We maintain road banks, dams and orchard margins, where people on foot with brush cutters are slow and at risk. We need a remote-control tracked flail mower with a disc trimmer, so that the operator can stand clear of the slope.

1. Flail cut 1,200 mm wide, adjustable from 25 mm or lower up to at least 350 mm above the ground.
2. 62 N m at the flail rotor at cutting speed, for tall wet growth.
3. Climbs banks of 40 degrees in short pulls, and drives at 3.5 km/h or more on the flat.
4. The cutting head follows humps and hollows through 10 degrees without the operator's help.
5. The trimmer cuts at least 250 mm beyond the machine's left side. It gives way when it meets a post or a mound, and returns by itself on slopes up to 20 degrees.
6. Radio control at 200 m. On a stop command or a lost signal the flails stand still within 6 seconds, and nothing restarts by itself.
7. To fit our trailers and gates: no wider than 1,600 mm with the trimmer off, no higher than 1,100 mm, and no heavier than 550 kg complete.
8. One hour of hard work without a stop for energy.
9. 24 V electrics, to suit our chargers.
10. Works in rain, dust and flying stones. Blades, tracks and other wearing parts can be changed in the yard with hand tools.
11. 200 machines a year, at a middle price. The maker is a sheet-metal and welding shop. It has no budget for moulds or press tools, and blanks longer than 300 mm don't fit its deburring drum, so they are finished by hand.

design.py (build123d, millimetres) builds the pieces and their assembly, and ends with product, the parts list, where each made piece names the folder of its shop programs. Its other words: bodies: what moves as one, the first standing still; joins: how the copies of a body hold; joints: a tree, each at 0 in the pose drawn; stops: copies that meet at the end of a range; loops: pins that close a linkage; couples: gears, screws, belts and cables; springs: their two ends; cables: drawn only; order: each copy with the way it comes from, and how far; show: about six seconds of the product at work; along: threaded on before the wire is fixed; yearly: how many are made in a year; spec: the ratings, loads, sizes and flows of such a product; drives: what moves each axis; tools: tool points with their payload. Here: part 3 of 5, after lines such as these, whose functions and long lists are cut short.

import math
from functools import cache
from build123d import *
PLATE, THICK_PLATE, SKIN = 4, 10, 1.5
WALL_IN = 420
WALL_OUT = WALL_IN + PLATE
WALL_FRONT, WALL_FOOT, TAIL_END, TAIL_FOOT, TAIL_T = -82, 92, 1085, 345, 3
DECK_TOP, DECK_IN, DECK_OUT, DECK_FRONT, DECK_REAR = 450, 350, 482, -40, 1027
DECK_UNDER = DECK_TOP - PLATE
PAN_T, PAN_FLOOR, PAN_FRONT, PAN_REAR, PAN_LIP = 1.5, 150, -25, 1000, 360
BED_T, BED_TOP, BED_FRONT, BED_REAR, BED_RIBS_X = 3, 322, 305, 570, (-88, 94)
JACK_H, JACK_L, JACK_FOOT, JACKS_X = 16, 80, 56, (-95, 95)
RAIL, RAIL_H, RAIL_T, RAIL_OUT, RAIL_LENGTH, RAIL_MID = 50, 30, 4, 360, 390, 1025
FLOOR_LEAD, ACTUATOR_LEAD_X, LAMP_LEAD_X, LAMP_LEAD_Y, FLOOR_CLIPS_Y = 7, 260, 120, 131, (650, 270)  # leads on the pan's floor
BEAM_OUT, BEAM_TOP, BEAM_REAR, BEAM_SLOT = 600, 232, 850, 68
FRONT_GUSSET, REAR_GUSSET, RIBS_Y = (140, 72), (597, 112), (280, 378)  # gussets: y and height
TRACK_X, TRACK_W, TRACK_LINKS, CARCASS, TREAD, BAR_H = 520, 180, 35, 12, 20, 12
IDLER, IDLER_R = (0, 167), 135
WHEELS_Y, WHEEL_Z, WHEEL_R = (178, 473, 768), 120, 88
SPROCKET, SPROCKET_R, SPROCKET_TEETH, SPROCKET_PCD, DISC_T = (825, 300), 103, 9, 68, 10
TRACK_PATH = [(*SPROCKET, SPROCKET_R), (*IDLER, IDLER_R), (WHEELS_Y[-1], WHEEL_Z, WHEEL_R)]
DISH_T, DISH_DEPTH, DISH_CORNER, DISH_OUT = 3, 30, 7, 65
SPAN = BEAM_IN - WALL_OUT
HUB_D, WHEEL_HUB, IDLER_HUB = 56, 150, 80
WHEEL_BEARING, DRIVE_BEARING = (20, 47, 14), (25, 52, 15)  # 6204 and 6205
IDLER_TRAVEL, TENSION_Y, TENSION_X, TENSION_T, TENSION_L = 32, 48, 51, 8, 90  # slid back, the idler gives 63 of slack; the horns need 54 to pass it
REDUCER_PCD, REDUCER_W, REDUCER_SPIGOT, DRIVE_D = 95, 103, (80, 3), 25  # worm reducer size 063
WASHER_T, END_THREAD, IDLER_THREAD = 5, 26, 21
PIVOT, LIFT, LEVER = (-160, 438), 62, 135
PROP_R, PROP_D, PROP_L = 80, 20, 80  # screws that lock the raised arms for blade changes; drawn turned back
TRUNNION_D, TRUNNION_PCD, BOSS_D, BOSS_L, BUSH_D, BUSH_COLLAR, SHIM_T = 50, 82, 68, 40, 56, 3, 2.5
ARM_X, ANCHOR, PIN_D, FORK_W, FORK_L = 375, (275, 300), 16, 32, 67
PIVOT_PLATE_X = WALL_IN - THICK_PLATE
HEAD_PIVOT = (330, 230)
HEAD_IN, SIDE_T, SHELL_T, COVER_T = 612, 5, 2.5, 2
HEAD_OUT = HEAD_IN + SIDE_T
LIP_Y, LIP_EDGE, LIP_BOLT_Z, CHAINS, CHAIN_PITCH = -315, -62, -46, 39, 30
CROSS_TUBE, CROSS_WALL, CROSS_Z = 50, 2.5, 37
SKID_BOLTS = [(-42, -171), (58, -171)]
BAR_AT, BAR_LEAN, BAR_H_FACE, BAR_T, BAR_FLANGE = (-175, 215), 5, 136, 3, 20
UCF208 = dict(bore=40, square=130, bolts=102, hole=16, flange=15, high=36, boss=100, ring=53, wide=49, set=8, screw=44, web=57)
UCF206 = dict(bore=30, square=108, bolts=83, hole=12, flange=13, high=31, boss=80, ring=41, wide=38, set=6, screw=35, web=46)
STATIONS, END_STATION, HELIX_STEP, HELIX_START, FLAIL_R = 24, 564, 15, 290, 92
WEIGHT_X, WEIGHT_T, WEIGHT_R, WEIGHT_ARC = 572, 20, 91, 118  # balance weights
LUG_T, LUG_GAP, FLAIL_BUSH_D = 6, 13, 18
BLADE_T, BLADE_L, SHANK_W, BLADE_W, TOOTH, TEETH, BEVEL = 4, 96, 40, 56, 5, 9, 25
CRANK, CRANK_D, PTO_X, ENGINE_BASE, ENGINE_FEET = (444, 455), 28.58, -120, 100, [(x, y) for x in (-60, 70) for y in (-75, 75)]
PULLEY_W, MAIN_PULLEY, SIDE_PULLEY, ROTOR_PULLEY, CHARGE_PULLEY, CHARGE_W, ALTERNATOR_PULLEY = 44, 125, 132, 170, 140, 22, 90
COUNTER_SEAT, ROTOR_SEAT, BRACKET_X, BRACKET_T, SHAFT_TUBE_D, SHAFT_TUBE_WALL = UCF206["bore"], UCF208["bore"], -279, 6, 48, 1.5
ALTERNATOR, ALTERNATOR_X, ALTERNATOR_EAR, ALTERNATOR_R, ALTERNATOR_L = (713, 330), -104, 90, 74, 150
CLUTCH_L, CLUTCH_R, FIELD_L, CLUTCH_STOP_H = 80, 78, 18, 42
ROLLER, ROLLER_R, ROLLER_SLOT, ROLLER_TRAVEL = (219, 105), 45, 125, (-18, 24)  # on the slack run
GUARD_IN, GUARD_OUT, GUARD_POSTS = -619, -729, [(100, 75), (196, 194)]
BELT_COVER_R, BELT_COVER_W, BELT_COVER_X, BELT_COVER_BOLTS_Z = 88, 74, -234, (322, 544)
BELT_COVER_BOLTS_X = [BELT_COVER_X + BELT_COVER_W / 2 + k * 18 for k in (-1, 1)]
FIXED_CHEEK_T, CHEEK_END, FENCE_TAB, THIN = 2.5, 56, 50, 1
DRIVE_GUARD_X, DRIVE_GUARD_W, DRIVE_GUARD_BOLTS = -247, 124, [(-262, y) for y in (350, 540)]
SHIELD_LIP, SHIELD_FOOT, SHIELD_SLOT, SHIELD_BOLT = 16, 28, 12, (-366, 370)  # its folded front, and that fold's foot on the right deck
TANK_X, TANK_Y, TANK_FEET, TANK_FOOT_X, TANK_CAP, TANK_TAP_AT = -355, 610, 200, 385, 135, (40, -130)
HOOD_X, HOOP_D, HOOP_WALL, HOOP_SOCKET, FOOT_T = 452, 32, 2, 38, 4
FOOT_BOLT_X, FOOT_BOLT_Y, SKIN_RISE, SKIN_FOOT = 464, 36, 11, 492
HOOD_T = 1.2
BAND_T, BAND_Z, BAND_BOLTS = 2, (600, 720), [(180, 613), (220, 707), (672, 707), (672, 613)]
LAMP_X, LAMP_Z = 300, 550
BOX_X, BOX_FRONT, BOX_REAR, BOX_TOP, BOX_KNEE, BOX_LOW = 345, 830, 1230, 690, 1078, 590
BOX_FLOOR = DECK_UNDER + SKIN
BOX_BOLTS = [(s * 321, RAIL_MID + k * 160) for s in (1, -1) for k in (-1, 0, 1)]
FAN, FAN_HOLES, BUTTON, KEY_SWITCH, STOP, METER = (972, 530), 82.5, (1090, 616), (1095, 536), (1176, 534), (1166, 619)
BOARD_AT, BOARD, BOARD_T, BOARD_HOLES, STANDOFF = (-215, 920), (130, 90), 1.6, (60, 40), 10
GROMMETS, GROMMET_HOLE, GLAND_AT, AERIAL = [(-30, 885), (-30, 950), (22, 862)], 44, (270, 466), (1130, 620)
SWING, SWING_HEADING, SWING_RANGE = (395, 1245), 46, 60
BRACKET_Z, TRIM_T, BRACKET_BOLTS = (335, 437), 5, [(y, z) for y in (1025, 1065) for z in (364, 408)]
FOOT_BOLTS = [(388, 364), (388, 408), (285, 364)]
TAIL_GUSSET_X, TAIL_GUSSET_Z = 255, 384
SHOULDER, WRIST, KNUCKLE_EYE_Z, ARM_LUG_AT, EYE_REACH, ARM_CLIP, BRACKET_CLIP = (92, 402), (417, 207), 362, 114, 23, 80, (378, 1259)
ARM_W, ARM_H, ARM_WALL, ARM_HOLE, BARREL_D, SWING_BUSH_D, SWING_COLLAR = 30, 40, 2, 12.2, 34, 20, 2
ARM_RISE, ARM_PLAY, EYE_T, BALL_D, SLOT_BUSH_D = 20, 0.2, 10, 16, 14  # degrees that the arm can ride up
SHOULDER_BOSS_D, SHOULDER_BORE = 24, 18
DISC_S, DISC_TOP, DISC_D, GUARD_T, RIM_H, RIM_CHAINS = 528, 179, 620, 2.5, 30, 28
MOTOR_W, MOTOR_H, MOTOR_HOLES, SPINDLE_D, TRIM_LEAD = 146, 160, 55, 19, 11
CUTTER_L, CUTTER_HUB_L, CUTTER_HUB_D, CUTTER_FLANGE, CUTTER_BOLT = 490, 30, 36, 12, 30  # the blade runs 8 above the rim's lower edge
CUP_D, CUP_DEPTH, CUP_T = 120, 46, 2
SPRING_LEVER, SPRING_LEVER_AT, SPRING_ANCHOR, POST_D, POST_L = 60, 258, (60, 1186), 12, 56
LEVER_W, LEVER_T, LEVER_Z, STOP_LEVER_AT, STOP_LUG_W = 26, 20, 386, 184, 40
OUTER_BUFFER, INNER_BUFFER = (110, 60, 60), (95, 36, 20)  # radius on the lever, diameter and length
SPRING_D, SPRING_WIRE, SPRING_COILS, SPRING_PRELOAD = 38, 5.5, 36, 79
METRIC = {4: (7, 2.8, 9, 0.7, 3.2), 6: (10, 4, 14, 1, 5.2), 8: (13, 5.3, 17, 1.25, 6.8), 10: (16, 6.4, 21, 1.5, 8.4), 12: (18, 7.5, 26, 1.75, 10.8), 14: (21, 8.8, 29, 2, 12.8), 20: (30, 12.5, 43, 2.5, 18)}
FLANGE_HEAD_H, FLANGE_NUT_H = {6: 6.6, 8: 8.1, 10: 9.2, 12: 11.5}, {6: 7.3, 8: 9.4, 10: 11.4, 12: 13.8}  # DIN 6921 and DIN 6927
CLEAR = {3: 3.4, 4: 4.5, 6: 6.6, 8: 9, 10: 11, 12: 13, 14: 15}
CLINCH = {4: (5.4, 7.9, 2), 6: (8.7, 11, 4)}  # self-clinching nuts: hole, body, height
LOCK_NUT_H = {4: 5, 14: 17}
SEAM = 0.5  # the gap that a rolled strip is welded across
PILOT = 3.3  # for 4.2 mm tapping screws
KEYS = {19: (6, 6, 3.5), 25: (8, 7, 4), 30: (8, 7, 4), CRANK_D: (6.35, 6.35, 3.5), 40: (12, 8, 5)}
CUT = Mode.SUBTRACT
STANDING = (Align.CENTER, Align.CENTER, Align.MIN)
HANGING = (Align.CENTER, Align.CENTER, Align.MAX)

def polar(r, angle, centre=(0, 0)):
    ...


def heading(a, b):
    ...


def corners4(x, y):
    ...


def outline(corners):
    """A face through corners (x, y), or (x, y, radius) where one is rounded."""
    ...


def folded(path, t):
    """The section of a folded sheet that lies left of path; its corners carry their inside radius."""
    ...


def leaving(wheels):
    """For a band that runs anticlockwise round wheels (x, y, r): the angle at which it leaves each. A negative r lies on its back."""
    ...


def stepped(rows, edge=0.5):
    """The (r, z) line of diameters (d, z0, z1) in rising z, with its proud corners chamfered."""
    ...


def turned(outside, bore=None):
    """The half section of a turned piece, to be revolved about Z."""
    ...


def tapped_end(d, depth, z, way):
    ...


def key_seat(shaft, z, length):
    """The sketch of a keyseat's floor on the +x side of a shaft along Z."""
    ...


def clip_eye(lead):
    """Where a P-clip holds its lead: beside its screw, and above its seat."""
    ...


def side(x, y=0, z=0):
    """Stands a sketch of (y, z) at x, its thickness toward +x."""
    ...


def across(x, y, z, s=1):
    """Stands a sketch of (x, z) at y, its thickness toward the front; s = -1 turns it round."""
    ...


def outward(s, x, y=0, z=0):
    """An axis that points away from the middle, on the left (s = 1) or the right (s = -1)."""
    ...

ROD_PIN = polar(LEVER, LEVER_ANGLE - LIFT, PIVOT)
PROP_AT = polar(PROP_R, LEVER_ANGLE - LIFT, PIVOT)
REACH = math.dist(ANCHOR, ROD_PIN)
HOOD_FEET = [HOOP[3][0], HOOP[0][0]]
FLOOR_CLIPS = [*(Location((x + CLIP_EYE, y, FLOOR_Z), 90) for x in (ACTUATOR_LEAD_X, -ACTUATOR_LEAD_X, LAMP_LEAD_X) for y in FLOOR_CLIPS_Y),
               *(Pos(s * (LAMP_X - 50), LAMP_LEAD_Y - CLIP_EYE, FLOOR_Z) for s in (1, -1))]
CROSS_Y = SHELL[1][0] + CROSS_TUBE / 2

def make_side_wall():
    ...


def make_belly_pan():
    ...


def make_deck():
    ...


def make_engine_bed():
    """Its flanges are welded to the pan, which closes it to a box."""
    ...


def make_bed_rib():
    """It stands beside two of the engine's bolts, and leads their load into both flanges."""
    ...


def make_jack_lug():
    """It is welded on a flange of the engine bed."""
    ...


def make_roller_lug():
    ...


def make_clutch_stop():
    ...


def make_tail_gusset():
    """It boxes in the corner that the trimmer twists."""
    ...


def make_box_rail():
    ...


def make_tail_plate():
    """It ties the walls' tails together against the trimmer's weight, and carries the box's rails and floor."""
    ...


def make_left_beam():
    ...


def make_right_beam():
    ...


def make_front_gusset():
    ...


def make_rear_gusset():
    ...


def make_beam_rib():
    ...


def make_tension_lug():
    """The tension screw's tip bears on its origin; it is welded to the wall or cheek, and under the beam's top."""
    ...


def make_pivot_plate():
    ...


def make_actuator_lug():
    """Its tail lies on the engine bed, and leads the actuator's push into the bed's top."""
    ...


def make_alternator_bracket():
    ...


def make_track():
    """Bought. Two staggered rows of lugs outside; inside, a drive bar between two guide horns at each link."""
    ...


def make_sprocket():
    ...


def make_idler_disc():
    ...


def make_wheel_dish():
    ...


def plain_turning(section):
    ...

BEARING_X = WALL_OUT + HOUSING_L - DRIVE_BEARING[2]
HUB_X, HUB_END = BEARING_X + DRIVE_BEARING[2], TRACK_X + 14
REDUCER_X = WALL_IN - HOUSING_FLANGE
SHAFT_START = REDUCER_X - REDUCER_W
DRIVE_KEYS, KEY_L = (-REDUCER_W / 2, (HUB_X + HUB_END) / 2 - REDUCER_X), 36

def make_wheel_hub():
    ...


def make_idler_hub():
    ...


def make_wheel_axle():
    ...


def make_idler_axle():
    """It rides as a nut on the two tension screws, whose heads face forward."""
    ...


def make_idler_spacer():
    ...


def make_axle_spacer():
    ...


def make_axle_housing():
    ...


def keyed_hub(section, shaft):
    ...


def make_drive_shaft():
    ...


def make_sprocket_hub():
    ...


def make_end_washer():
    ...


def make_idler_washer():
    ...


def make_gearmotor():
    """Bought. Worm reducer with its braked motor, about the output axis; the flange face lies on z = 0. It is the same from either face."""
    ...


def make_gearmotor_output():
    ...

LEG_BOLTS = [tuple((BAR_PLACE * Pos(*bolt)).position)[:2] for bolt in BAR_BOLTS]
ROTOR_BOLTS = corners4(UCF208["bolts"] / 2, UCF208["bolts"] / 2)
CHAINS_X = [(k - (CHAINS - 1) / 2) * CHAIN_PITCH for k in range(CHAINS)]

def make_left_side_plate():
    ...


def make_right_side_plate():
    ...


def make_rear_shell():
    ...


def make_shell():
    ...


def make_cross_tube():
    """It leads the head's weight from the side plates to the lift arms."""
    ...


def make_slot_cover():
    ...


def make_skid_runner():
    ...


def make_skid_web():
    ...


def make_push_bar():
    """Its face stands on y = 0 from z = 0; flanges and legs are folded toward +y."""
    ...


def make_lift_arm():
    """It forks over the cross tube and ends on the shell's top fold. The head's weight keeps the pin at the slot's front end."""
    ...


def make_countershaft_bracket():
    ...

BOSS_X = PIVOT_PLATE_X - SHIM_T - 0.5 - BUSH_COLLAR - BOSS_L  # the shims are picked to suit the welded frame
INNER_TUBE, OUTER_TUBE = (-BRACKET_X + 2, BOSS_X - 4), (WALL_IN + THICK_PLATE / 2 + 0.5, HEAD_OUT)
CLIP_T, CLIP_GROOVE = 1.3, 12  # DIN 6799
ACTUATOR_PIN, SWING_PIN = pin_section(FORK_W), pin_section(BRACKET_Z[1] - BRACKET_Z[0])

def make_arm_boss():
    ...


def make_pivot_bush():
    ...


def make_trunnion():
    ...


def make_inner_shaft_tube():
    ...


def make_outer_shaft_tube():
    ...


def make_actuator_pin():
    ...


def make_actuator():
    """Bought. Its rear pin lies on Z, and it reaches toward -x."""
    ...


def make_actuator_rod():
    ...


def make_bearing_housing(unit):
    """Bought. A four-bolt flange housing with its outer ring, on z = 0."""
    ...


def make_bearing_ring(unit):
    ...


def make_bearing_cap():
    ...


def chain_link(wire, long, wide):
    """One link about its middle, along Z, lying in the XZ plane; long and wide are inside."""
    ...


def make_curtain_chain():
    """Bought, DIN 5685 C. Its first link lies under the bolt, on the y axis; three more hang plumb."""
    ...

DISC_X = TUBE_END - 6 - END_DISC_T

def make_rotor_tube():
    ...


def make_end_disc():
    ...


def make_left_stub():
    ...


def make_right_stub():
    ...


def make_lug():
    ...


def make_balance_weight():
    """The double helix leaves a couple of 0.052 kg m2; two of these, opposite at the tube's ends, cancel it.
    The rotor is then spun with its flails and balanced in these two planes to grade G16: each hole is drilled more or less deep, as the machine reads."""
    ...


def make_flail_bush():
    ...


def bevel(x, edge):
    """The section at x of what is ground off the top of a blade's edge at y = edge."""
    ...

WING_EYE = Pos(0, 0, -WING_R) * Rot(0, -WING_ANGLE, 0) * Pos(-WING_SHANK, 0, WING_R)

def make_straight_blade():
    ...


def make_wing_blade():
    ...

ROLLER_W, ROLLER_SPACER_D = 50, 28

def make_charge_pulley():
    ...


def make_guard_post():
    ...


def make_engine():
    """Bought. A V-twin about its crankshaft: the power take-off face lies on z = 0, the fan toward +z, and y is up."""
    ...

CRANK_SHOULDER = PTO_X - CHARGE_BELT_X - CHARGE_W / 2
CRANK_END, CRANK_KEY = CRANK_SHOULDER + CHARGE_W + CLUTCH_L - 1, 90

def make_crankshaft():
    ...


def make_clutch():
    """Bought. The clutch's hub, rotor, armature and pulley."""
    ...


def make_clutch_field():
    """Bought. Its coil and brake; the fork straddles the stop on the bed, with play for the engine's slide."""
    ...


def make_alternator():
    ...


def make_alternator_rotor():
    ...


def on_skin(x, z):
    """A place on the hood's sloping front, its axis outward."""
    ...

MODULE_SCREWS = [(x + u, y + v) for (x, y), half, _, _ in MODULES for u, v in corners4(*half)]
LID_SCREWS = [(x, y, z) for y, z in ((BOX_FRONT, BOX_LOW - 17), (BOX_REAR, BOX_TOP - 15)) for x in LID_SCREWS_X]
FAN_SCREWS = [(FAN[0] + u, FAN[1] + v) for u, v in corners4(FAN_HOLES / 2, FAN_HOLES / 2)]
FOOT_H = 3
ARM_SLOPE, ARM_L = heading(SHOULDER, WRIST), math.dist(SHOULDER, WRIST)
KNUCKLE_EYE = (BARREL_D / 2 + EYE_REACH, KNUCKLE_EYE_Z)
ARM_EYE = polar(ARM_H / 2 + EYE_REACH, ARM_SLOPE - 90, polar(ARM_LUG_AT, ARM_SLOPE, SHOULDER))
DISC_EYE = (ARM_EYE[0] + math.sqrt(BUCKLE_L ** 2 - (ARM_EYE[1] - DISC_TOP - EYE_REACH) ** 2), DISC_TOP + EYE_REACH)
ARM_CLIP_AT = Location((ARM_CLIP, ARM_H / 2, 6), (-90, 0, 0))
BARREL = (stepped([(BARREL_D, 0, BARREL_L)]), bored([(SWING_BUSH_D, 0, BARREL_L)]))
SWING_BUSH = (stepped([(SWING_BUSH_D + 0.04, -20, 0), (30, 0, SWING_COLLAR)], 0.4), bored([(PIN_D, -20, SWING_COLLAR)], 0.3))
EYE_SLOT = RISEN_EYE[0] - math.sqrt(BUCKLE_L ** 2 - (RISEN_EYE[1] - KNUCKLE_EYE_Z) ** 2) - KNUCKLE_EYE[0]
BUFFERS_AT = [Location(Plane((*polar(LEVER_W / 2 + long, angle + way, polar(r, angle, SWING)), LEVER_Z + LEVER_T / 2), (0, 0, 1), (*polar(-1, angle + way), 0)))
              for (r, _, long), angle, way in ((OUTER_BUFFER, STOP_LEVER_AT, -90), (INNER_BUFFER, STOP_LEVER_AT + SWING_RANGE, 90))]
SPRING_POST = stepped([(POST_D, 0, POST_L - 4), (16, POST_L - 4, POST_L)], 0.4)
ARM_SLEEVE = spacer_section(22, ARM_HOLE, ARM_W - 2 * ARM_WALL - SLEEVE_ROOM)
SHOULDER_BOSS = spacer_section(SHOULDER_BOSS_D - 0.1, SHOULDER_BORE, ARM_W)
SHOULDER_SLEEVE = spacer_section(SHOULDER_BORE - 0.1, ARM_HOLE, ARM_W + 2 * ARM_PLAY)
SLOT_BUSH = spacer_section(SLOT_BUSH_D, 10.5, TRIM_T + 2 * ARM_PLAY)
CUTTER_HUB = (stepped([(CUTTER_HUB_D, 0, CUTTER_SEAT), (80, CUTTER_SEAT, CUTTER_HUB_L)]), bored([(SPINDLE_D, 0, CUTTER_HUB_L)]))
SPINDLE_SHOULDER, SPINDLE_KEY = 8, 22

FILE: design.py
def make_trimmer_bracket():
    (x, y), (low, high), web = SWING, BRACKET_Z, WALL_OUT + TRIM_T
    front, knee, rear = BRACKET_BOLTS[0][0] - 18, TAIL_END + 1, y - 80
    bend = 2 * TRIM_T + 1
    with BuildPart() as bracket:
        extrude(Plane.XZ.offset(-knee) * folded([(web - bend, low), (web, low, TRIM_T + 1), (web, high, TRIM_T + 1), (web - bend, high)], TRIM_T), amount=rear - knee, dir=(0, 1, 0))
        with BuildSketch(Plane.YZ.offset(WALL_OUT)):
            add(outline([(front, low + bend + 2, 8), (knee, low + bend + 2), (knee, high - bend - 2), (front, high - bend - 2, 8)]))
            with Locations(*BRACKET_BOLTS):
                Circle(CLEAR[10] / 2, mode=CUT)
        extrude(amount=TRIM_T)
        root = [(web - bend, knee), (web - bend, rear), (web - bend - 2, rear)]
        (bx, by, _), (ax, ay) = BUFFERS_AT[0].position, SPRING_ANCHOR
        horn = [(x - 26, y + 30, 20), (bx + 26, by + 22, 8), (bx - 30, by + 18, 8)]  # for the outer buffer
        with BuildSketch(Plane.XY.offset(high - TRIM_T)):
            add(outline([*root, (x + 24, y - 24, 10), (x + 24, y + 24, 20), *horn, (bx - 28, by - 20, 12), (x - 30, y - 22, 10), (x - 30, knee, 3)]))
            with Locations(SWING):
                Circle(PIN_D / 2, mode=CUT)
            with Locations(BRACKET_CLIP):
                Circle(2, mode=CUT)  # M4
        extrude(amount=TRIM_T)
        with BuildSketch(Plane.XY.offset(low)):  # with the spring's anchor
            add(outline([*root, (x + 24, y - 24, 10), (x + 24, y + 24, 20), *horn, (bx - 28, ay + 55, 20), (ax - 25, ay + 28, 22), (ax - 25, ay - 28, 22), (TAIL_GUSSET_X, ay - 48, 20), (TAIL_GUSSET_X, knee, 3)]))
            for d, place in ((PIN_D, SWING), (POST_D + 0.2, SPRING_ANCHOR), (76, (x - 90, y - 40))):
                with Locations(place):
                    Circle(d / 2, mode=CUT)
        extrude(amount=TRIM_T)
    return bracket.part


def make_bracket_foot():
    low, high = BRACKET_Z[0] + TRIM_T, BRACKET_Z[1] - TRIM_T
    with BuildPart() as foot:
        with BuildSketch():
            add(outline([(TAIL_GUSSET_X + 8, low, 2), (WALL_OUT, low, 7), (WALL_OUT, high, 7), (SWING[0] - 24, high, 2), (SWING[0] - 24, high - 26, 6), (TAIL_GUSSET_X + 8, TAIL_GUSSET_Z, 8)]))
            with Locations(*FOOT_BOLTS):
                Circle(CLEAR[10] / 2, mode=CUT)
        extrude(amount=TRIM_T)
    return foot.part


def make_barrel():
    return plain_turning(BARREL)


def make_swing_bush():
    return plain_turning(SWING_BUSH)


def make_swing_pin():
    return plain_turning((SWING_PIN,))


def make_spring_post():
    return plain_turning((SPRING_POST,))


def make_spring_lever():
    """Its long arm, along x, meets the buffers; the short one carries the spring's post."""
    post = SPRING_LEVER_AT - STOP_LEVER_AT
    with BuildPart() as lever:
        with BuildSketch():
            for long, angle, round_end in ((OUTER_BUFFER[0] + 22, 0, 8), (SPRING_LEVER + LEVER_W / 2, post, 12)):
                add(Rot(0, 0, angle) * outline([(0, -LEVER_W / 2), (long, -LEVER_W / 2, round_end), (long, LEVER_W / 2, round_end), (0, LEVER_W / 2)]))
            add(outline([(0, 0), (48, 0), polar(48, post)]))
            Circle(BARREL_D / 2, mode=CUT)
            with Locations(polar(SPRING_LEVER, post)):
                Circle(POST_D / 2 + 0.1, mode=CUT)
        extrude(amount=LEVER_T)
    return lever.part


def make_stop_lug():
    """It stands between the bracket's flanges; x is up."""
    low, high = (z - LEVER_Z - LEVER_T / 2 for z in (BRACKET_Z[0] + TRIM_T, BRACKET_Z[1] - TRIM_T))
    with BuildPart() as lug:
        with BuildSketch():
            with Locations(((low + high) / 2, 0)):
                Rectangle(high - low, STOP_LUG_W)
            Circle(5, mode=CUT)  # M10
        extrude(amount=THICK_PLATE)
    return lug.part


def buffer(size):
    """Bought. A rubber cone on a steel foot with its stud."""
    _, d, long = size
    return plain_turning(([(5, -THICK_PLATE), (5, 0), (d / 2, 0), (d / 2, 3), (d / 3, long)],))


def make_outer_buffer():
    return buffer(OUTER_BUFFER)


def make_inner_buffer():
    return buffer(INNER_BUFFER)


def make_knuckle_cheek():
    s, z = SHOULDER
    root = math.sqrt((BARREL_D / 2) ** 2 - (ARM_W / 2 + ARM_PLAY) ** 2)
    with BuildPart() as cheek:
        with BuildSketch():
            add(outline([(root, z - 22), (s + 22, z - 22, 21), (s + 22, z + 22, 21), (root, z + 22)]))
            with Locations(SHOULDER):
                Circle(CLEAR[12] / 2, mode=CUT)
        extrude(amount=TRIM_T)
    return cheek.part


def make_eye_lug():
    with BuildPart() as lug:
        with BuildSketch():
            add(outline([(-EYE_REACH, -14), (14, -14, 13), (14, 14, 13), (-EYE_REACH, 14)]))
            Circle(CLEAR[10] / 2, mode=CUT)
        extrude(amount=TRIM_T)
    return lug.part


def make_slotted_lug():
    """The upper turnbuckle props the arm against the slot's inner end, and slides out when the disc rides up."""
    with BuildPart() as lug:
        with BuildSketch():
            add(outline([(-EYE_REACH, -15), (EYE_SLOT + 15, -15, 14), (EYE_SLOT + 15, 15, 14), (-EYE_REACH, 15)]))
            with Locations((EYE_SLOT / 2, 0)):
                SlotCenterToCenter(EYE_SLOT, SLOT_BUSH_D + 0.2, mode=CUT)
        extrude(amount=TRIM_T)
    return lug.part


def make_slot_bush():
    return plain_turning(SLOT_BUSH)


def make_trimmer_arm():
    with BuildPart() as arm:
        with BuildSketch(Plane.YZ.offset(-16)):
            RectangleRounded(ARM_H, ARM_W, 4)
            RectangleRounded(ARM_H - 2 * ARM_WALL, ARM_W - 2 * ARM_WALL, 2, mode=CUT)
        extrude(amount=ARM_L + 2 * 16 - 3)
        Hole(SHOULDER_BOSS_D / 2)
        with Locations((ARM_L, 0)):
            Hole(ARM_HOLE / 2)
        with Locations(ARM_CLIP_AT):
            Cylinder(PILOT / 2, 6, mode=CUT)
    return arm.part


def make_shoulder_boss():
    return plain_turning(SHOULDER_BOSS)


def make_shoulder_sleeve():
    """The bolt clamps it between the knuckle's cheeks, and the arm's boss turns on it, greased."""
    return plain_turning(SHOULDER_SLEEVE)


def make_arm_sleeve():
    return plain_turning(ARM_SLEEVE)


def make_disc_lug():
    reach = WRIST[1] - DISC_TOP
    with BuildPart() as lug:
        with BuildSketch():
            add(outline([(-32, -reach), (26, -reach), (16, 17, 15), (-16, 17, 15)]))
            Circle(CLEAR[12] / 2, mode=CUT)
        extrude(amount=TRIM_T)
    return lug.part


def make_guard_disc():
    with BuildPart() as disc:
        with BuildSketch():
            Circle(DISC_D / 2)
            Circle(25.2, mode=CUT)
            with GridLocations(2 * MOTOR_HOLES, 2 * MOTOR_HOLES, 2, 2):
                Circle(CLEAR[8] / 2, mode=CUT)
        extrude(amount=GUARD_T)
    return disc.part


RIM_BOLTS = [Rot(0, 0, 360 * (k + 0.5) / RIM_CHAINS) * Location(Plane((DISC_D / 2, 0, -RIM_H / 2), (0, 1, 0), (1, 0, 0))) for k in range(RIM_CHAINS)]


def make_guard_rim():
    with BuildPart() as rim:
        with BuildSketch():
            Circle(DISC_D / 2)
            Circle(DISC_D / 2 - GUARD_T, mode=CUT)
            with Locations((DISC_D / 2, 0)):
                Rectangle(10, SEAM, mode=CUT)
        extrude(amount=-RIM_H)
        with Locations(*RIM_BOLTS):
            Cylinder(CLEAR[6] / 2, 8, mode=CUT)
    return rim.part


def make_rim_chain():
    """Bought, DIN 5685 A. Three links hang from the bolt on the y axis."""
    link, step = chain_link(4, 26, 7), 26.4
    with BuildPart() as chain:
        with Locations(*(Location((0, 0, -9.5 - step * k), (0, 0, 90 * k)) for k in range(3))):
            add(link)
    return chain.part


def make_turnbuckle(length):
    """Bought. Eye to eye along x, with its lock nuts; the eyes' axes lie along Z."""
    with BuildPart() as buckle:
        with Locations((0, 0), (length, 0)):
            Cylinder(12, EYE_T - 0.4)
        with Locations(Location((length / 2, 0, 0), (0, 90, 0))):
            Cylinder(4.5, length - 16)
            Cylinder(9, length - 68)
        with Locations((length / 2, 0)):
            Box(length - 94, 8, 20, mode=CUT)
        with Locations((0, 0), (length, 0)):
            Hole(BALL_D / 2 + 0.03)
    return buckle.part


def cut_square(half, corner):
    return outline([(x * half + u, y * half + v, 4) for x, y, cuts in ((1, -1, ((-1, 0), (0, 1))), (1, 1, ((0, -1), (-1, 0))), (-1, 1, ((1, 0), (0, -1))), (-1, -1, ((0, 1), (1, 0))))
                    for u, v in ((i * corner, j * corner) for i, j in cuts)])


def make_trimmer_motor():
    """Bought. Its flange lies on z = 0; the lead leaves toward -x."""
    half = MOTOR_W / 2
    with BuildPart() as motor:
        extrude(cut_square(half - 2, 16), amount=MOTOR_H - 60)
        with BuildSketch(Plane.XY.offset(8)):
            with PolarLocations(half - 2, 4), GridLocations(1, 12, 1, 8):
                Rectangle(8, 5)
        extrude(amount=MOTOR_H - 68, mode=CUT)
        with BuildSketch(Plane.XY.offset(8)):  # pockets for its own screws
            with PolarLocations(half - 2, 4), GridLocations(1, 84, 1, 2):
                Rectangle(14, 12)
        extrude(amount=14, mode=CUT)
        Cylinder(25, GUARD_T, align=HANGING)
        with Locations((0, 0, 30)):
            Cylinder(12.7, 40, align=HANGING, mode=CUT)
        with GridLocations(2 * MOTOR_HOLES, 2 * MOTOR_HOLES, 2, 2):
            Cylinder(4, 18, align=STANDING, mode=CUT)
    return motor.part


def make_motor_cap():
    with BuildPart() as cap:
        extrude(cut_square(MOTOR_W / 2 + 1, 17), amount=50)
        loft([Pos(0, 0, 50) * cut_square(MOTOR_W / 2 + 1, 17), Pos(0, 0, 60) * cut_square(MOTOR_W / 2 - 7, 15)])
        with BuildSketch(Plane.XY.offset(60)):  # a sunk field with a star of ribs
            add(cut_square(MOTOR_W / 2 - 12, 14))
            Circle(12, mode=CUT)
            with PolarLocations(30, 16):
                Rectangle(40, 3, mode=CUT)
        extrude(amount=-2, mode=CUT)
        with Locations(Location((-MOTOR_W / 2, 0, 14), (0, -90, 0))):
            Cylinder(10, 18, align=STANDING)
    return cap.part


def make_trimmer_spindle():
    end = -SPINDLE_SHOULDER - CUTTER_HUB_L + 1
    with BuildPart() as spindle:
        revolve(turned(stepped([(SPINDLE_D - 0.02, end, -SPINDLE_SHOULDER), (25, -SPINDLE_SHOULDER, 29.8)])), Axis.Z)
        revolve(tapped_end(8, 22, end, -1), Axis.Z, mode=CUT)
        extrude(key_seat(SPINDLE_D, -SPINDLE_SHOULDER - CUTTER_HUB_L / 2, SPINDLE_KEY), amount=SPINDLE_D, mode=CUT)
    return spindle.part


def make_cutter_hub():
    with BuildPart() as hub:
        add(keyed_hub(CUTTER_HUB, SPINDLE_D))
        with Locations((0, -CUTTER_BOLT), (0, CUTTER_BOLT)):
            Hole(4)  # M8
    return hub.part


CUTTER_EDGE = 110


def cutter_blank():
    end, half = CUTTER_L / 2, BLADE_W / 2
    edge = [(-end, half, 3), (CUTTER_EDGE - end, half), (CUTTER_EDGE - end + 10, SHANK_W / 2)]
    edge += [(-x, *rest) for x, *rest in edge[::-1]]
    with BuildPart() as bar:
        with BuildSketch():
            add(outline([*edge, *((x, -y, *rest) for x, y, *rest in edge[::-1])]))
            SlotOverall(2 * CUTTER_BOLT + 44, CUTTER_HUB_D + 32)
            Circle(CUTTER_HUB_D / 2 + 0.1, mode=CUT)
            with GridLocations(2 * CUTTER_BOLT, 1, 2, 1):
                Circle(CLEAR[8] / 2, mode=CUT)
        extrude(amount=BLADE_T)
    return bar.part


def make_cutter():
    with BuildPart() as bar:
        add(cutter_blank())
        for s in (1, -1):
            extrude(bevel(s * CUTTER_L / 2, -s * BLADE_W / 2), amount=CUTTER_EDGE + 20, dir=(-s, 0, 0), mode=CUT)
    return bar.part


def make_glide_cup():
    """Bought. It meets the ground before blade or rim; its well lies on z = 0, and hides the bolt."""
    with BuildPart() as cup:
        revolve(Plane.XZ * folded([(CLEAR[8] / 2, -CUP_T), (14, -CUP_T, 2), (16, -CUP_DEPTH, 3), (CUP_D / 2 - 6, 8 - CUP_DEPTH, 28), (CUP_D / 2, 6)], CUP_T), Axis.Z)
    return cup.part


def make_cable_clip(lead):
    """Bought. A P-clip, its screw on Z and the lead along x."""
    eye = clip_eye(lead)
    with BuildPart() as clip:
        with BuildSketch(Plane.YZ):
            with Locations(eye):
                Circle(eye[1])
            add(outline([(-6.5, 0), (eye[0], 0), (eye[0], 1.5), (-6.5, 1.5)]))
            with Locations(eye):
                Circle(lead / 2 + 0.2, mode=CUT)
        extrude(amount=7, both=True)
        Hole(CLEAR[4] / 2)
    return clip.part


SPRING_POSTS = [polar(SPRING_LEVER, SPRING_LEVER_AT, SWING), SPRING_ANCHOR]
SPRING_HOOK = (POST_D + SPRING_WIRE) / 2 + 0.1
SPRING_L = math.dist(*SPRING_POSTS) + 2 * SPRING_HOOK


def make_return_spring():
    with BuildPart() as spring:
        Cylinder(SPRING_D / 2, SPRING_L, align=STANDING)
        Hole(SPRING_D / 2 - SPRING_WIRE)
        with Locations(*(Location((0, 0, z), (90, 0, 0)) for z in (SPRING_HOOK, SPRING_L - SPRING_HOOK))):
            Hole(POST_D / 2 + 0.1)  # the hooks' eyes
    return spring.part


# ---------------------------------------------------------------- standard parts
def hexagon(flats, z=0):
    return Pos(0, 0, z) * outline([polar(flats / math.sqrt(3), 60 * k) for k in range(6)])


@cache
def make_bolt(d, length, flanged=True):
    flats, high, flange, _, _ = METRIC[d]
    with BuildPart() as bolt:
        Cylinder(d / 2, length, align=HANGING)
        extrude(hexagon(flats), amount=FLANGE_HEAD_H[d] if flanged else high)
        if flanged:
            Cylinder(flange / 2, d / 6, align=STANDING)
    return bolt.part


@cache
def make_nut(d, flanged=True):
    flats, _, flange, _, high = METRIC[d]
    with BuildPart() as nut:
        extrude(hexagon(flats), amount=FLANGE_NUT_H[d] if flanged else high)
        if flanged:
            Cylinder(flange / 2, d / 6, align=STANDING)
        Hole(d / 2)
    return nut.part


@cache
def make_lock_nut(d):
    with BuildPart() as nut:
        add(make_nut(d, False))
        Cylinder(0.46 * METRIC[d][0], LOCK_NUT_H[d], align=STANDING)
        Hole(d / 2)
    return nut.part


@cache
def make_clinch_nut(d):
    hole, body, high = CLINCH[d]
    return plain_turning(([(hole / 2, -0.9), (hole / 2, 0), (body / 2, 0), (body / 2, high)], [(d / 2, -0.9), (d / 2, high)]))


@cache
def make_round_screw(d, length, head, high, socket=0):
    with BuildPart() as screw:
        revolve(turned([(d / 2, -length), (d / 2, 0), (head / 2, 0), (head / 2, high * 0.4), (head * 0.31, high)]), Axis.Z)
        if socket:
            extrude(hexagon(socket, high), amount=1 - high, mode=CUT)  # for the key that holds it
    return screw.part


def make_set_screw(d):
    with BuildPart() as screw:
        Cylinder(d / 2, d, align=HANGING)
    return screw.part


def make_panel_nut(d):
    with BuildPart() as nut:
        extrude(hexagon(d + 6), amount=5)
        Hole(d / 2)
    return nut.part


def make_ring(bore, d, high):
    with BuildPart() as ring:
        Cylinder(d / 2, high, align=STANDING)
        Hole(bore / 2)
    return ring.part


def make_inner_ring(size):
    return make_ring(size[0], size[0] + 8.6, size[2])


def make_outer_ring(size):
    return make_ring(size[0] + 9.2, size[1], size[2])


def make_clip():
    with BuildPart() as clip:
        add(make_ring(CLIP_GROOVE, 23, CLIP_T))
        Box(12, 10.2, 4, align=(Align.MIN, Align.CENTER, Align.CENTER), mode=CUT)
    return clip.part


def make_key(shaft, length):
    """It lies as in its seat, in a shaft along Z."""
    with BuildPart() as key:
        extrude(key_seat(shaft, 0, length), amount=KEYS[shaft][1])
    return key.part


# ---------------------------------------------------------------- where the copies stand
SIDES = (1, -1)
OVER = Rot(180, 0, 0)
HEAD = Pos(0, *PIVOT) * Rot(-LIFT, 0, 0) * Pos(0, -HEAD_PIVOT[0], -HEAD_PIVOT[1])
TRIM = Pos(*SWING, 0) * Rot(0, 0, SWING_HEADING)


def pair(x, t, y=0, z=0):
    """A flat piece t thick on the left from x outward, and its twin on the right."""
    return [side(x, y, z), side(-x - t, y, z)]


def both(x, places=((0, 0),), frame=Pos()):
    return [frame * outward(s, x, *place) for s in SIDES for place in places]


def under(places, grip):
    """The nuts of bolts whose heads stand at places."""
    return [at * Pos(0, 0, -grip) * OVER for at in places]


def bolt_circle(centre, pcd):
    return [polar(pcd / 2, 45 + 90 * k, centre) for k in range(4)]


AXLE_MID = WALL_OUT + SPAN / 2
WHEELS = [(y, WHEEL_Z) for y in WHEELS_Y]
WHEELS_AT, IDLERS_AT = both(AXLE_MID, WHEELS), both(AXLE_MID, [IDLER])
AXLE_ENDS = [at * way for at in WHEELS_AT + IDLERS_AT for way in (OVER, Pos())]  # inner, then outer
DRIVES_AT = [outward(s, 0, *SPROCKET) * Rot(0, 0, s * leaving(TRACK_PATH)[-1]) for s in SIDES]
TENSIONERS = [(s * (AXLE_MID - way * TENSION_X), s * way) for s in SIDES for way in SIDES]
TENSION_SCREWS = [across(x, TENSION_Y - TENSION_L, IDLER[1]) for x, _ in TENSIONERS]

# the tips of the jack screws, each with its axis toward its head, and the room up to its lug: two at the engine's base, one at the tension roller
JACKS = [*((across(x, CRANK[0] - s * ENGINE_BASE, BED_TOP + JACK_H, s), abs(y - CRANK[0]) - ENGINE_BASE) for x, y, s in zip(JACKS_X, (BED_FRONT, BED_REAR), SIDES)),
         (HEAD * Location(Plane((-HEAD_OUT - JACK_H, *polar(-ROLLER_SPACER_D / 2, ROLLER_SLOT, ROLLER)), (0, *polar(1, ROLLER_SLOT - 90)), (0, *polar(-1, ROLLER_SLOT)))), 2 - ROLLER_TRAVEL[0])]

COUNTER_AT, ROTOR_RIGHT, CRANK_AT = HEAD * outward(-1, 0, *HEAD_PIVOT), HEAD * outward(-1, 0), outward(-1, -PTO_X, *CRANK)
ROTOR_BEARINGS = both(HEAD_OUT, frame=HEAD)
COUNTER_BEARINGS = [HEAD * side(BRACKET_X, *HEAD_PIVOT), COUNTER_AT * Pos(0, 0, HEAD_OUT)]
COUNTER_BOLTS_AT = [at * Pos(u, v, UCF206["flange"]) for at in COUNTER_BEARINGS for u, v in corners4(UCF206["bolts"] / 2, UCF206["bolts"] / 2)]
SHAFT_ENDS = [*(at * Pos(0, 0, x) * way for at in DRIVES_AT for x, way in ((SHAFT_START, OVER), (HUB_END, Pos()))), CRANK_AT * Pos(0, 0, CRANK_END + 1)]
CLUTCH_AT = CRANK_AT * Pos(0, 0, CRANK_SHOULDER + CHARGE_W)
DRIVE_GUARD_BOLTS_AT = [Pos(*place, BED_TOP + THIN) for place in DRIVE_GUARD_BOLTS]
SHIELD_BOLT_AT = Pos(*SHIELD_BOLT, DECK_TOP + HOOD_T)
HEAD_NUTS = both(HEAD_OUT + UCF208["flange"], ROTOR_BOLTS, HEAD) + both(HEAD_OUT + SIDE_T, SKID_BOLTS, HEAD)
LIP_BOLTS = [HEAD * across(x, LIP_Y, LIP_BOLT_Z) for x in CHAINS_X]
LEG_BOLTS_AT = both(HEAD_OUT + BAR_T, LEG_BOLTS, HEAD)

# a double helix of stations; at rest the flails hang, or lie back on the tube
STATION_X = [END_STATION * (2 * k / (STATIONS - 1) - 1) for k in range(STATIONS)]
STATION_ANGLES = [HELIX_START + (180 - HELIX_STEP) * k for k in range(STATIONS)]
STATIONS_AT = [Pos(HEAD.position) * side(x) * Rot(0, 0, angle) for x, angle in zip(STATION_X, STATION_ANGLES)]
COUPLE_ANGLE = heading((0, 0), [sum(parts) for parts in zip(*map(polar, STATION_X, STATION_ANGLES))])
WEIGHTS_AT = [Pos(HEAD.position) * side(0) * Rot(0, 0, COUPLE_ANGLE + turn) * way * Pos(0, 0, WEIGHT_X) for turn, way in ((180, Pos()), (0, OVER))]
FLAIL_SWING = 110
FLAIL_HANG = [max(-FLAIL_SWING, min(FLAIL_SWING, (90 - angle) % 360 - 180)) for angle in STATION_ANGLES]
FLAILS_AT = [at * Pos(FLAIL_R, 0) * Rot(0, 0, hang) for at, hang in zip(STATIONS_AT, FLAIL_HANG)]
FLAIL_BOLTS = [at * Pos(FLAIL_R, 0) * (Pos() if x < 0 else OVER) * Pos(0, 0, LUG_GAP / 2 + LUG_T) for at, x in zip(STATIONS_AT, STATION_X)]

ACTUATORS_AT = [side(s * ARM_X, *ANCHOR) * Rot(0, 0, heading(ROD_PIN, ANCHOR)) for s in SIDES]
ACTUATOR_PINS = [outward(s, ARM_X - FORK_W / 2, *place) * OVER for s in SIDES for place in (ANCHOR, ROD_PIN)]
HOOD_BOLTS = [Pos(s * FOOT_BOLT_X, y + k * FOOT_BOLT_Y, DECK_TOP + FOOT_T) for s in SIDES for y in HOOD_FEET for k in (-1, 1)]
BAND_BOLTS_AT = both(HOOD_X + SKIN / 2 + BAND_T, BAND_BOLTS)
LAMPS_AT = [on_skin(s * LAMP_X, LAMP_Z) for s in SIDES]
COVER_BOLTS = [at * Pos(0, 0, SKIN) for at in (*(across(x, PAN_FRONT, BELT_COVER_BOLTS_Z[0]) for x in BELT_COVER_BOLTS_X), *(on_skin(x, BELT_COVER_BOLTS_Z[1]) for x in BELT_COVER_BOLTS_X))]
TANK_BOLTS = [Pos(-TANK_FOOT_X, TANK_Y + k * TANK_FEET, DECK_TOP + 3) for k in SIDES]
BOX_BOLTS_AT = [Pos(*place, BOX_FLOOR) for place in BOX_BOLTS]
LID_SCREWS_AT = [across(x, y, z, 1 if y == BOX_FRONT else -1) * Pos(0, 0, SKIN) for x, y, z in LID_SCREWS]
MODULE_SCREWS_AT = [Pos(*place, BOX_FLOOR + FOOT_H) for place in MODULE_SCREWS]
AERIAL_AT = outward(-1, BOX_X, *AERIAL)
PANEL_AT = [outward(1, BOX_X, *place) for place in (BUTTON, KEY_SWITCH, STOP)]
FAN_SCREWS_AT, FILTER_SCREWS_AT = ([outward(s, BOX_X, *place) for place in FAN_SCREWS] for s in SIDES)
GLAND_PLACE = across(GLAND_AT[0], BOX_REAR, GLAND_AT[1], -1)
BOARD_Z = DECK_UNDER + STANDOFF

BRACKET_BOLTS_AT = [outward(1, WALL_OUT + TRIM_T, *place) for place in BRACKET_BOLTS]
FOOT_BOLTS_AT = [across(x, TAIL_END - TAIL_T, z) for x, z in FOOT_BOLTS]
ARM_AT = TRIM * across(SHOULDER[0], 0, SHOULDER[1]) * Rot(0, 0, ARM_SLOPE)
ARM_FORKS = [(SHOULDER, ARM_W / 2 + ARM_PLAY), (WRIST, ARM_W / 2)]
ARM_BOLTS = [TRIM * across(s, -half - TRIM_T, z) for (s, z), half in ARM_FORKS]
EYES = [TRIM * across(s, 0, z) for s, z in (KNUCKLE_EYE, ARM_EYE, DISC_EYE)]
BUCKLES_AT = [EYES[k] * Location((0, 0, s * (TRIM_T + EYE_T) / 2), (0, 0, heading(a, b))) for k, s, a, b in ((0, 1, KNUCKLE_EYE, ARM_EYE), (1, -1, ARM_EYE, DISC_EYE))]
CABLE_CLIPS = [Location((*BRACKET_CLIP, BRACKET_Z[1]), 20), ARM_AT * ARM_CLIP_AT]
MOTOR_AT = TRIM * Pos(DISC_S, 0, DISC_TOP)
RIM_AT = MOTOR_AT * Pos(0, 0, -GUARD_T)
RIM_BOLTS_AT = [RIM_AT * at * Pos(0, 0, 4) for at in RIM_BOLTS]
CUTTER_HUB_AT = MOTOR_AT * Pos(0, 0, -SPINDLE_SHOULDER - CUTTER_HUB_L)
SPRING_Z, SPRING_HEADING = LEVER_Z - SPRING_D / 2 - 1.5, heading(*SPRING_POSTS)
SPRING_AT = Location(Plane((*polar(-SPRING_HOOK, SPRING_HEADING, SPRING_POSTS[0]), SPRING_Z), (*polar(1, SPRING_HEADING + 90), 0), (*polar(1, SPRING_HEADING), 0)))


def copies(piece, places):
    return [at * piece for at in places]


if __name__ == "__main__":
    assembly = Compound(children=[
        make_belly_pan(),  # Belly pan-1
        *copies(make_side_wall(), pair(WALL_IN, PLATE)),  # Side wall
        make_engine_bed(),  # Engine bed-1
        *copies(make_bed_rib(), [side(x) for x in BED_RIBS_X]),  # Bed rib
        *copies(make_jack_lug(), [at * Pos(0, 0, room) for at, room in JACKS[:2]]),  # Jack lug
        JACKS[2][0] * Pos(0, 0, JACKS[2][1]) * make_roller_lug(),  # Roller lug-1
        *copies(make_bolt(10, JACK_L, False), [at * Pos(0, 0, JACK_L) for at, _ in JACKS]),  # Jack screw
        *copies(make_nut(10, False), [at * Pos(0, 0, room + THICK_PLATE) for at, room in JACKS]),  # Jack nut
        across(CLUTCH_AT.position.X - FIELD_L + PLATE / 2, CRANK[0] + BRACKET_T / 2, BED_TOP) * make_clutch_stop(),  # Clutch stop-1
        *copies(make_actuator_lug(), pair(ARM_X - THICK_PLATE / 2, THICK_PLATE, *ANCHOR)),  # Actuator lug
        side(ALTERNATOR_X - BRACKET_T) * make_alternator_bracket(),  # Alternator bracket-1
        *copies(make_pivot_plate(), pair(PIVOT_PLATE_X, THICK_PLATE)),  # Pivot plate
        *copies(make_box_rail(), [Pos(s * RAIL_OUT, RAIL_MID, DECK_UNDER) * Rot(0, 0, 90 + 90 * s) * OVER for s in SIDES]),  # Box rail
        across(0, TAIL_END, 0) * make_tail_plate(),  # Tail plate-1
        Pos(0, 0, TAIL_GUSSET_Z) * make_tail_gusset(),  # Tail gusset-1
        *copies(make_cable_clip(FLOOR_LEAD), FLOOR_CLIPS),  # Floor clip
        *copies(make_round_screw(4, 10, 8, 3.1), under(FLOOR_CLIPS, PAN_T)),  # Floor screw
        *copies(make_lock_nut(4), [at * Pos(0, 0, 1.5) for at in FLOOR_CLIPS]),  # Floor nut
        *copies(make_deck(), [Pos(0, 0, DECK_UNDER), Pos(0, 0, DECK_TOP) * Rot(0, 180, 0)]),  # Deck
        make_left_beam(),  # Left beam-1
        make_right_beam(),  # Right beam-1
        *copies(make_front_gusset(), [across(s * WALL_OUT, FRONT_GUSSET[0] + s * PLATE / 2, BEAM_TOP, s) for s in SIDES]),  # Front gusset
        *copies(make_rear_gusset(), [across(s * WALL_OUT, REAR_GUSSET[0] + s * PLATE / 2, BEAM_TOP, s) for s in SIDES]),  # Rear gusset
        *copies(make_beam_rib(), [across(s * WALL_OUT, y + s * PLATE / 2, BEAM_TOP, s) for s in SIDES for y in RIBS_Y]),  # Beam rib
        *copies(make_tension_lug(), [across(x, TENSION_Y + (1 + way) * TENSION_T / 2, IDLER[1], way) for x, way in TENSIONERS]),  # Tension lug
        *copies(make_bolt(10, TENSION_L, False), TENSION_SCREWS),  # Tension screw

        *copies(make_track(), [side(s * TRACK_X) for s in SIDES]),  # Track
        *copies(make_wheel_hub(), [at * Pos(0, 0, -WHEEL_HUB / 2) for at in WHEELS_AT]),  # Wheel hub
        *copies(make_wheel_dish(), [at * Pos(0, 0, TRACK_X - AXLE_MID) * way * Pos(0, 0, -DISH_OUT) for at in WHEELS_AT for way in (Pos(), OVER)]),  # Wheel dish
        *copies(make_wheel_axle(), WHEELS_AT),  # Wheel axle
        *copies(make_idler_hub(), [at * Pos(0, 0, -IDLER_HUB / 2) for at in IDLERS_AT]),  # Idler hub
        *copies(make_idler_disc(), pair(TRACK_X - DISC_T / 2, DISC_T, *IDLER)),  # Idler disc
        *copies(make_idler_axle(), IDLERS_AT),  # Idler axle
        *copies(make_inner_ring(WHEEL_BEARING), [at * Pos(0, 0, IDLER_HUB / 2 - WHEEL_BEARING[2]) for at in AXLE_ENDS]),  # Wheel inner ring
        *copies(make_outer_ring(WHEEL_BEARING), [at * Pos(0, 0, IDLER_HUB / 2 - WHEEL_BEARING[2]) for at in AXLE_ENDS]),  # Wheel outer ring
        *copies(make_axle_spacer(), [at * Pos(0, 0, IDLER_HUB / 2) for at in AXLE_ENDS[:12]]),  # Axle spacer
        *copies(make_idler_spacer(), [at * Pos(0, 0, IDLER_HUB / 2) for at in AXLE_ENDS[12:]]),  # Idler spacer
        *copies(make_bolt(12, 25), [at * Pos(0, 0, SPAN / 2 + PLATE) for at in AXLE_ENDS[:12]]),  # Wheel bolt
        *copies(make_end_washer(), [at * Pos(0, 0, SPAN / 2 + PLATE) for at in AXLE_ENDS[12::2]] + SHAFT_ENDS),  # End washer
        *copies(make_idler_washer(), [at * Pos(0, 0, SPAN / 2 + PLATE) for at in AXLE_ENDS[13::2]]),  # Idler washer
        *copies(make_bolt(12, 20), [at * Pos(0, 0, SPAN / 2 + PLATE + t) for at, t in zip(AXLE_ENDS[12:], (WASHER_T, PLATE) * 2)]),  # Idler bolt
        *copies(make_bolt(12, 25), [at * Pos(0, 0, WASHER_T) for at in SHAFT_ENDS]),  # End bolt

        *copies(make_gearmotor(), [side(REDUCER_X, *SPROCKET), side(-SHAFT_START, *SPROCKET)]),  # Track gearmotor
        *copies(make_gearmotor_output(), [at * Pos(0, 0, SHAFT_START) for at in DRIVES_AT]),  # Gearmotor output
        *copies(make_axle_housing(), both(REDUCER_X, [SPROCKET])),  # Axle housing
        *copies(make_bolt(8, 25), both(WALL_OUT, bolt_circle(SPROCKET, REDUCER_PCD))),  # Housing bolt
        *copies(make_drive_shaft(), [at * Pos(0, 0, REDUCER_X) for at in DRIVES_AT]),  # Drive shaft
        *copies(make_key(DRIVE_D, KEY_L), [at * Pos(0, 0, REDUCER_X + z) for at in DRIVES_AT for z in DRIVE_KEYS]),  # Drive key
        *copies(make_inner_ring(DRIVE_BEARING), [at * Pos(0, 0, BEARING_X) for at in DRIVES_AT]),  # Drive inner ring
        *copies(make_outer_ring(DRIVE_BEARING), [at * Pos(0, 0, BEARING_X) for at in DRIVES_AT]),  # Drive outer ring
        *copies(make_sprocket_hub(), [at * Pos(0, 0, HUB_X) for at in DRIVES_AT]),  # Sprocket hub
        *copies(make_sprocket(), [at * Pos(0, 0, TRACK_X - DISC_T / 2) for at in DRIVES_AT]),  # Sprocket
        *copies(make_bolt(8, 20), [at * Pos(*place, TRACK_X + DISC_T / 2) for at in DRIVES_AT for place in bolt_circle((0, 0), SPROCKET_PCD)]),  # Sprocket bolt

        HEAD * make_shell(),  # Shell-1
        HEAD * make_rear_shell(),  # Rear shell-1
        HEAD * side(0, CROSS_Y, CROSS_Z) * make_cross_tube(),  # Cross tube-1
        HEAD * side(HEAD_IN) * make_left_side_plate(),  # Left side plate-1
        HEAD * side(-HEAD_OUT) * make_right_side_plate(),  # Right side plate-1
        *copies(make_lift_arm(), [HEAD * at for at in pair(ARM_X - THICK_PLATE / 2, THICK_PLATE)]),  # Lift arm
        *copies(make_arm_boss(), both(BOSS_X, [HEAD_PIVOT], HEAD)),  # Arm boss
        *copies(make_pivot_bush(), both(BOSS_X, [HEAD_PIVOT], HEAD)),  # Pivot bush
        HEAD * side(BRACKET_X - BRACKET_T) * make_countershaft_bracket(),  # Countershaft bracket-1
        COUNTER_AT * Pos(0, 0, INNER_TUBE[0]) * make_inner_shaft_tube(),  # Inner shaft tube-1
        COUNTER_AT * Pos(0, 0, OUTER_TUBE[0]) * make_outer_shaft_tube(),  # Outer shaft tube-1
        *copies(make_guard_post(), both(HEAD_OUT, GUARD_POSTS, HEAD)[2:]),  # Guard post
        *copies(make_slot_cover(), [HEAD * at for at in pair(HEAD_IN - COVER_T, COVER_T)]),  # Slot cover
        *copies(make_skid_runner(), [HEAD * side(s * HEAD_IN) for s in SIDES]),  # Skid runner
        *copies(make_skid_web(), [HEAD * at for at in pair(HEAD_OUT, SIDE_T)]),  # Skid web
        *copies(make_bearing_housing(UCF208), ROTOR_BEARINGS),  # Rotor bearing
        *copies(make_bearing_ring(UCF208), ROTOR_BEARINGS),  # Rotor bearing ring
        *copies(make_set_screw(8), [at * Location((0, 27.99, UCF208["screw"]), (-90, 0, 0)) for at in ROTOR_BEARINGS]),  # Rotor set screw
        ROTOR_BEARINGS[0] * Pos(0, 0, UCF208["high"] - 7) * make_bearing_cap(),  # Bearing cap-1
        *copies(make_round_screw(14, 45, 28, 5.5, 8), [HEAD * outward(s, HEAD_IN - COVER_T * (z < 0), y, z) * OVER for s in SIDES for y, z in ROTOR_BOLTS]),  # Bearing bolt
        *copies(make_round_screw(14, 35, 28, 5.5, 8), [at * OVER for at in both(HEAD_IN - COVER_T, SKID_BOLTS, HEAD)]),  # Skid bolt
        *copies(make_ring(15, 28, 2.5), HEAD_NUTS),  # Head washer
        *copies(make_lock_nut(14), [at * Pos(0, 0, 2.5) for at in HEAD_NUTS]),  # Head nut
        HEAD * Pos(0, *BAR_AT) * Rot(BAR_LEAN, 0, 0) * make_push_bar(),  # Push bar-1
        *copies(make_bolt(10, 25), LEG_BOLTS_AT),  # Bar bolt
        *copies(make_nut(10), under(LEG_BOLTS_AT, BAR_T + SIDE_T)),  # Bar nut
        *copies(make_curtain_chain(), [HEAD * Pos(x, LIP_Y + SHELL_T + 2, LIP_BOLT_Z) for x in CHAINS_X]),  # Curtain chain
        *copies(make_bolt(8, 20), LIP_BOLTS),  # Curtain bolt
        *copies(make_nut(8), under(LIP_BOLTS, SHELL_T + 4)),  # Curtain nut

        HEAD * side(0) * make_rotor_tube(),  # Rotor tube-1
        *copies(make_end_disc(), both(DISC_X, frame=HEAD)),  # End disc
        HEAD * outward(1, 0) * make_left_stub(),  # Left stub-1
        ROTOR_RIGHT * make_right_stub(),  # Right stub-1
        *copies(make_lug(), [at * Pos(0, 0, z) for at in STATIONS_AT for z in (-LUG_GAP / 2 - LUG_T, LUG_GAP / 2)]),  # Lug
        *copies(make_balance_weight(), WEIGHTS_AT),  # Balance weight
        *copies(make_flail_bush(), [at * Pos(0, 0, -LUG_GAP / 2) for at in FLAILS_AT]),  # Flail bush
        *copies(make_straight_blade(), [at * Pos(0, 0, -BLADE_T / 2) for at in FLAILS_AT]),  # Straight blade
        *copies(make_wing_blade(), [at * way * Pos(0, 0, -1.5 * BLADE_T) * WING_EYE.inverse() for at in FLAILS_AT for way in (Pos(), OVER)]),  # Wing blade
        *copies(make_bolt(12, 45), FLAIL_BOLTS),  # Flail bolt
        *copies(make_nut(12), under(FLAIL_BOLTS, LUG_GAP + 2 * LUG_T)),  # Flail nut

        *copies(make_trunnion(), both(WALL_IN, [PIVOT])),  # Trunnion
        *copies(make_ring(TRUNNION_D, 62, SHIM_T), both(PIVOT_PLATE_X - SHIM_T, [PIVOT])),  # Pivot shim
        *copies(make_bolt(10, 20), both(WALL_IN + THICK_PLATE, bolt_circle(PIVOT, TRUNNION_PCD))),  # Trunnion bolt
        *copies(make_bolt(PROP_D, PROP_L, False), both(PIVOT_PLATE_X + PROP_L, [PROP_AT])),  # Prop screw
        *copies(make_nut(PROP_D, False), both(WALL_IN, [PROP_AT])),  # Prop nut
        *copies(make_actuator(), ACTUATORS_AT),  # Actuator
        *copies(make_actuator_rod(), [at * Pos(-REACH, 0) for at in ACTUATORS_AT]),  # Actuator rod
        *copies(make_actuator_pin(), ACTUATOR_PINS),  # Actuator pin
        *copies(make_clip(), [at * Pos(0, 0, -FORK_W - 0.22 - CLIP_T) for at in ACTUATOR_PINS]),  # Actuator clip

        side(PTO_X, *CRANK) * make_engine(),  # Engine-1
        CRANK_AT * make_crankshaft(),  # Crankshaft-1
        *copies(make_bolt(10, 25), [Pos(x, CRANK[0] + y, BED_TOP - BED_T) * OVER for x, y in ENGINE_FEET]),  # Engine bolt
        CRANK_AT * Pos(0, 0, (CRANK_SHOULDER + CRANK_END) / 2) * make_key(CRANK_D, CRANK_KEY),  # Crank key-1
        CRANK_AT * Pos(0, 0, CRANK_SHOULDER) * make_charge_pulley(),  # Charge pulley-1
        CLUTCH_AT * make_clutch(),  # Clutch-1
        CLUTCH_AT * Rot(0, 0, 180) * make_clutch_field(),  # Clutch field-1
        side(ALTERNATOR_X, *ALTERNATOR) * make_alternator(),  # Alternator-1
        side(ALTERNATOR_X, *ALTERNATOR) * make_alternator_rotor(),  # Alternator rotor-1
        *copies(make_bolt(10, 20), [outward(-1, BRACKET_T - ALTERNATOR_X, ALTERNATOR[0], ALTERNATOR[1] + k * ALTERNATOR_EAR) for k in SIDES]),  # Alternator bolt
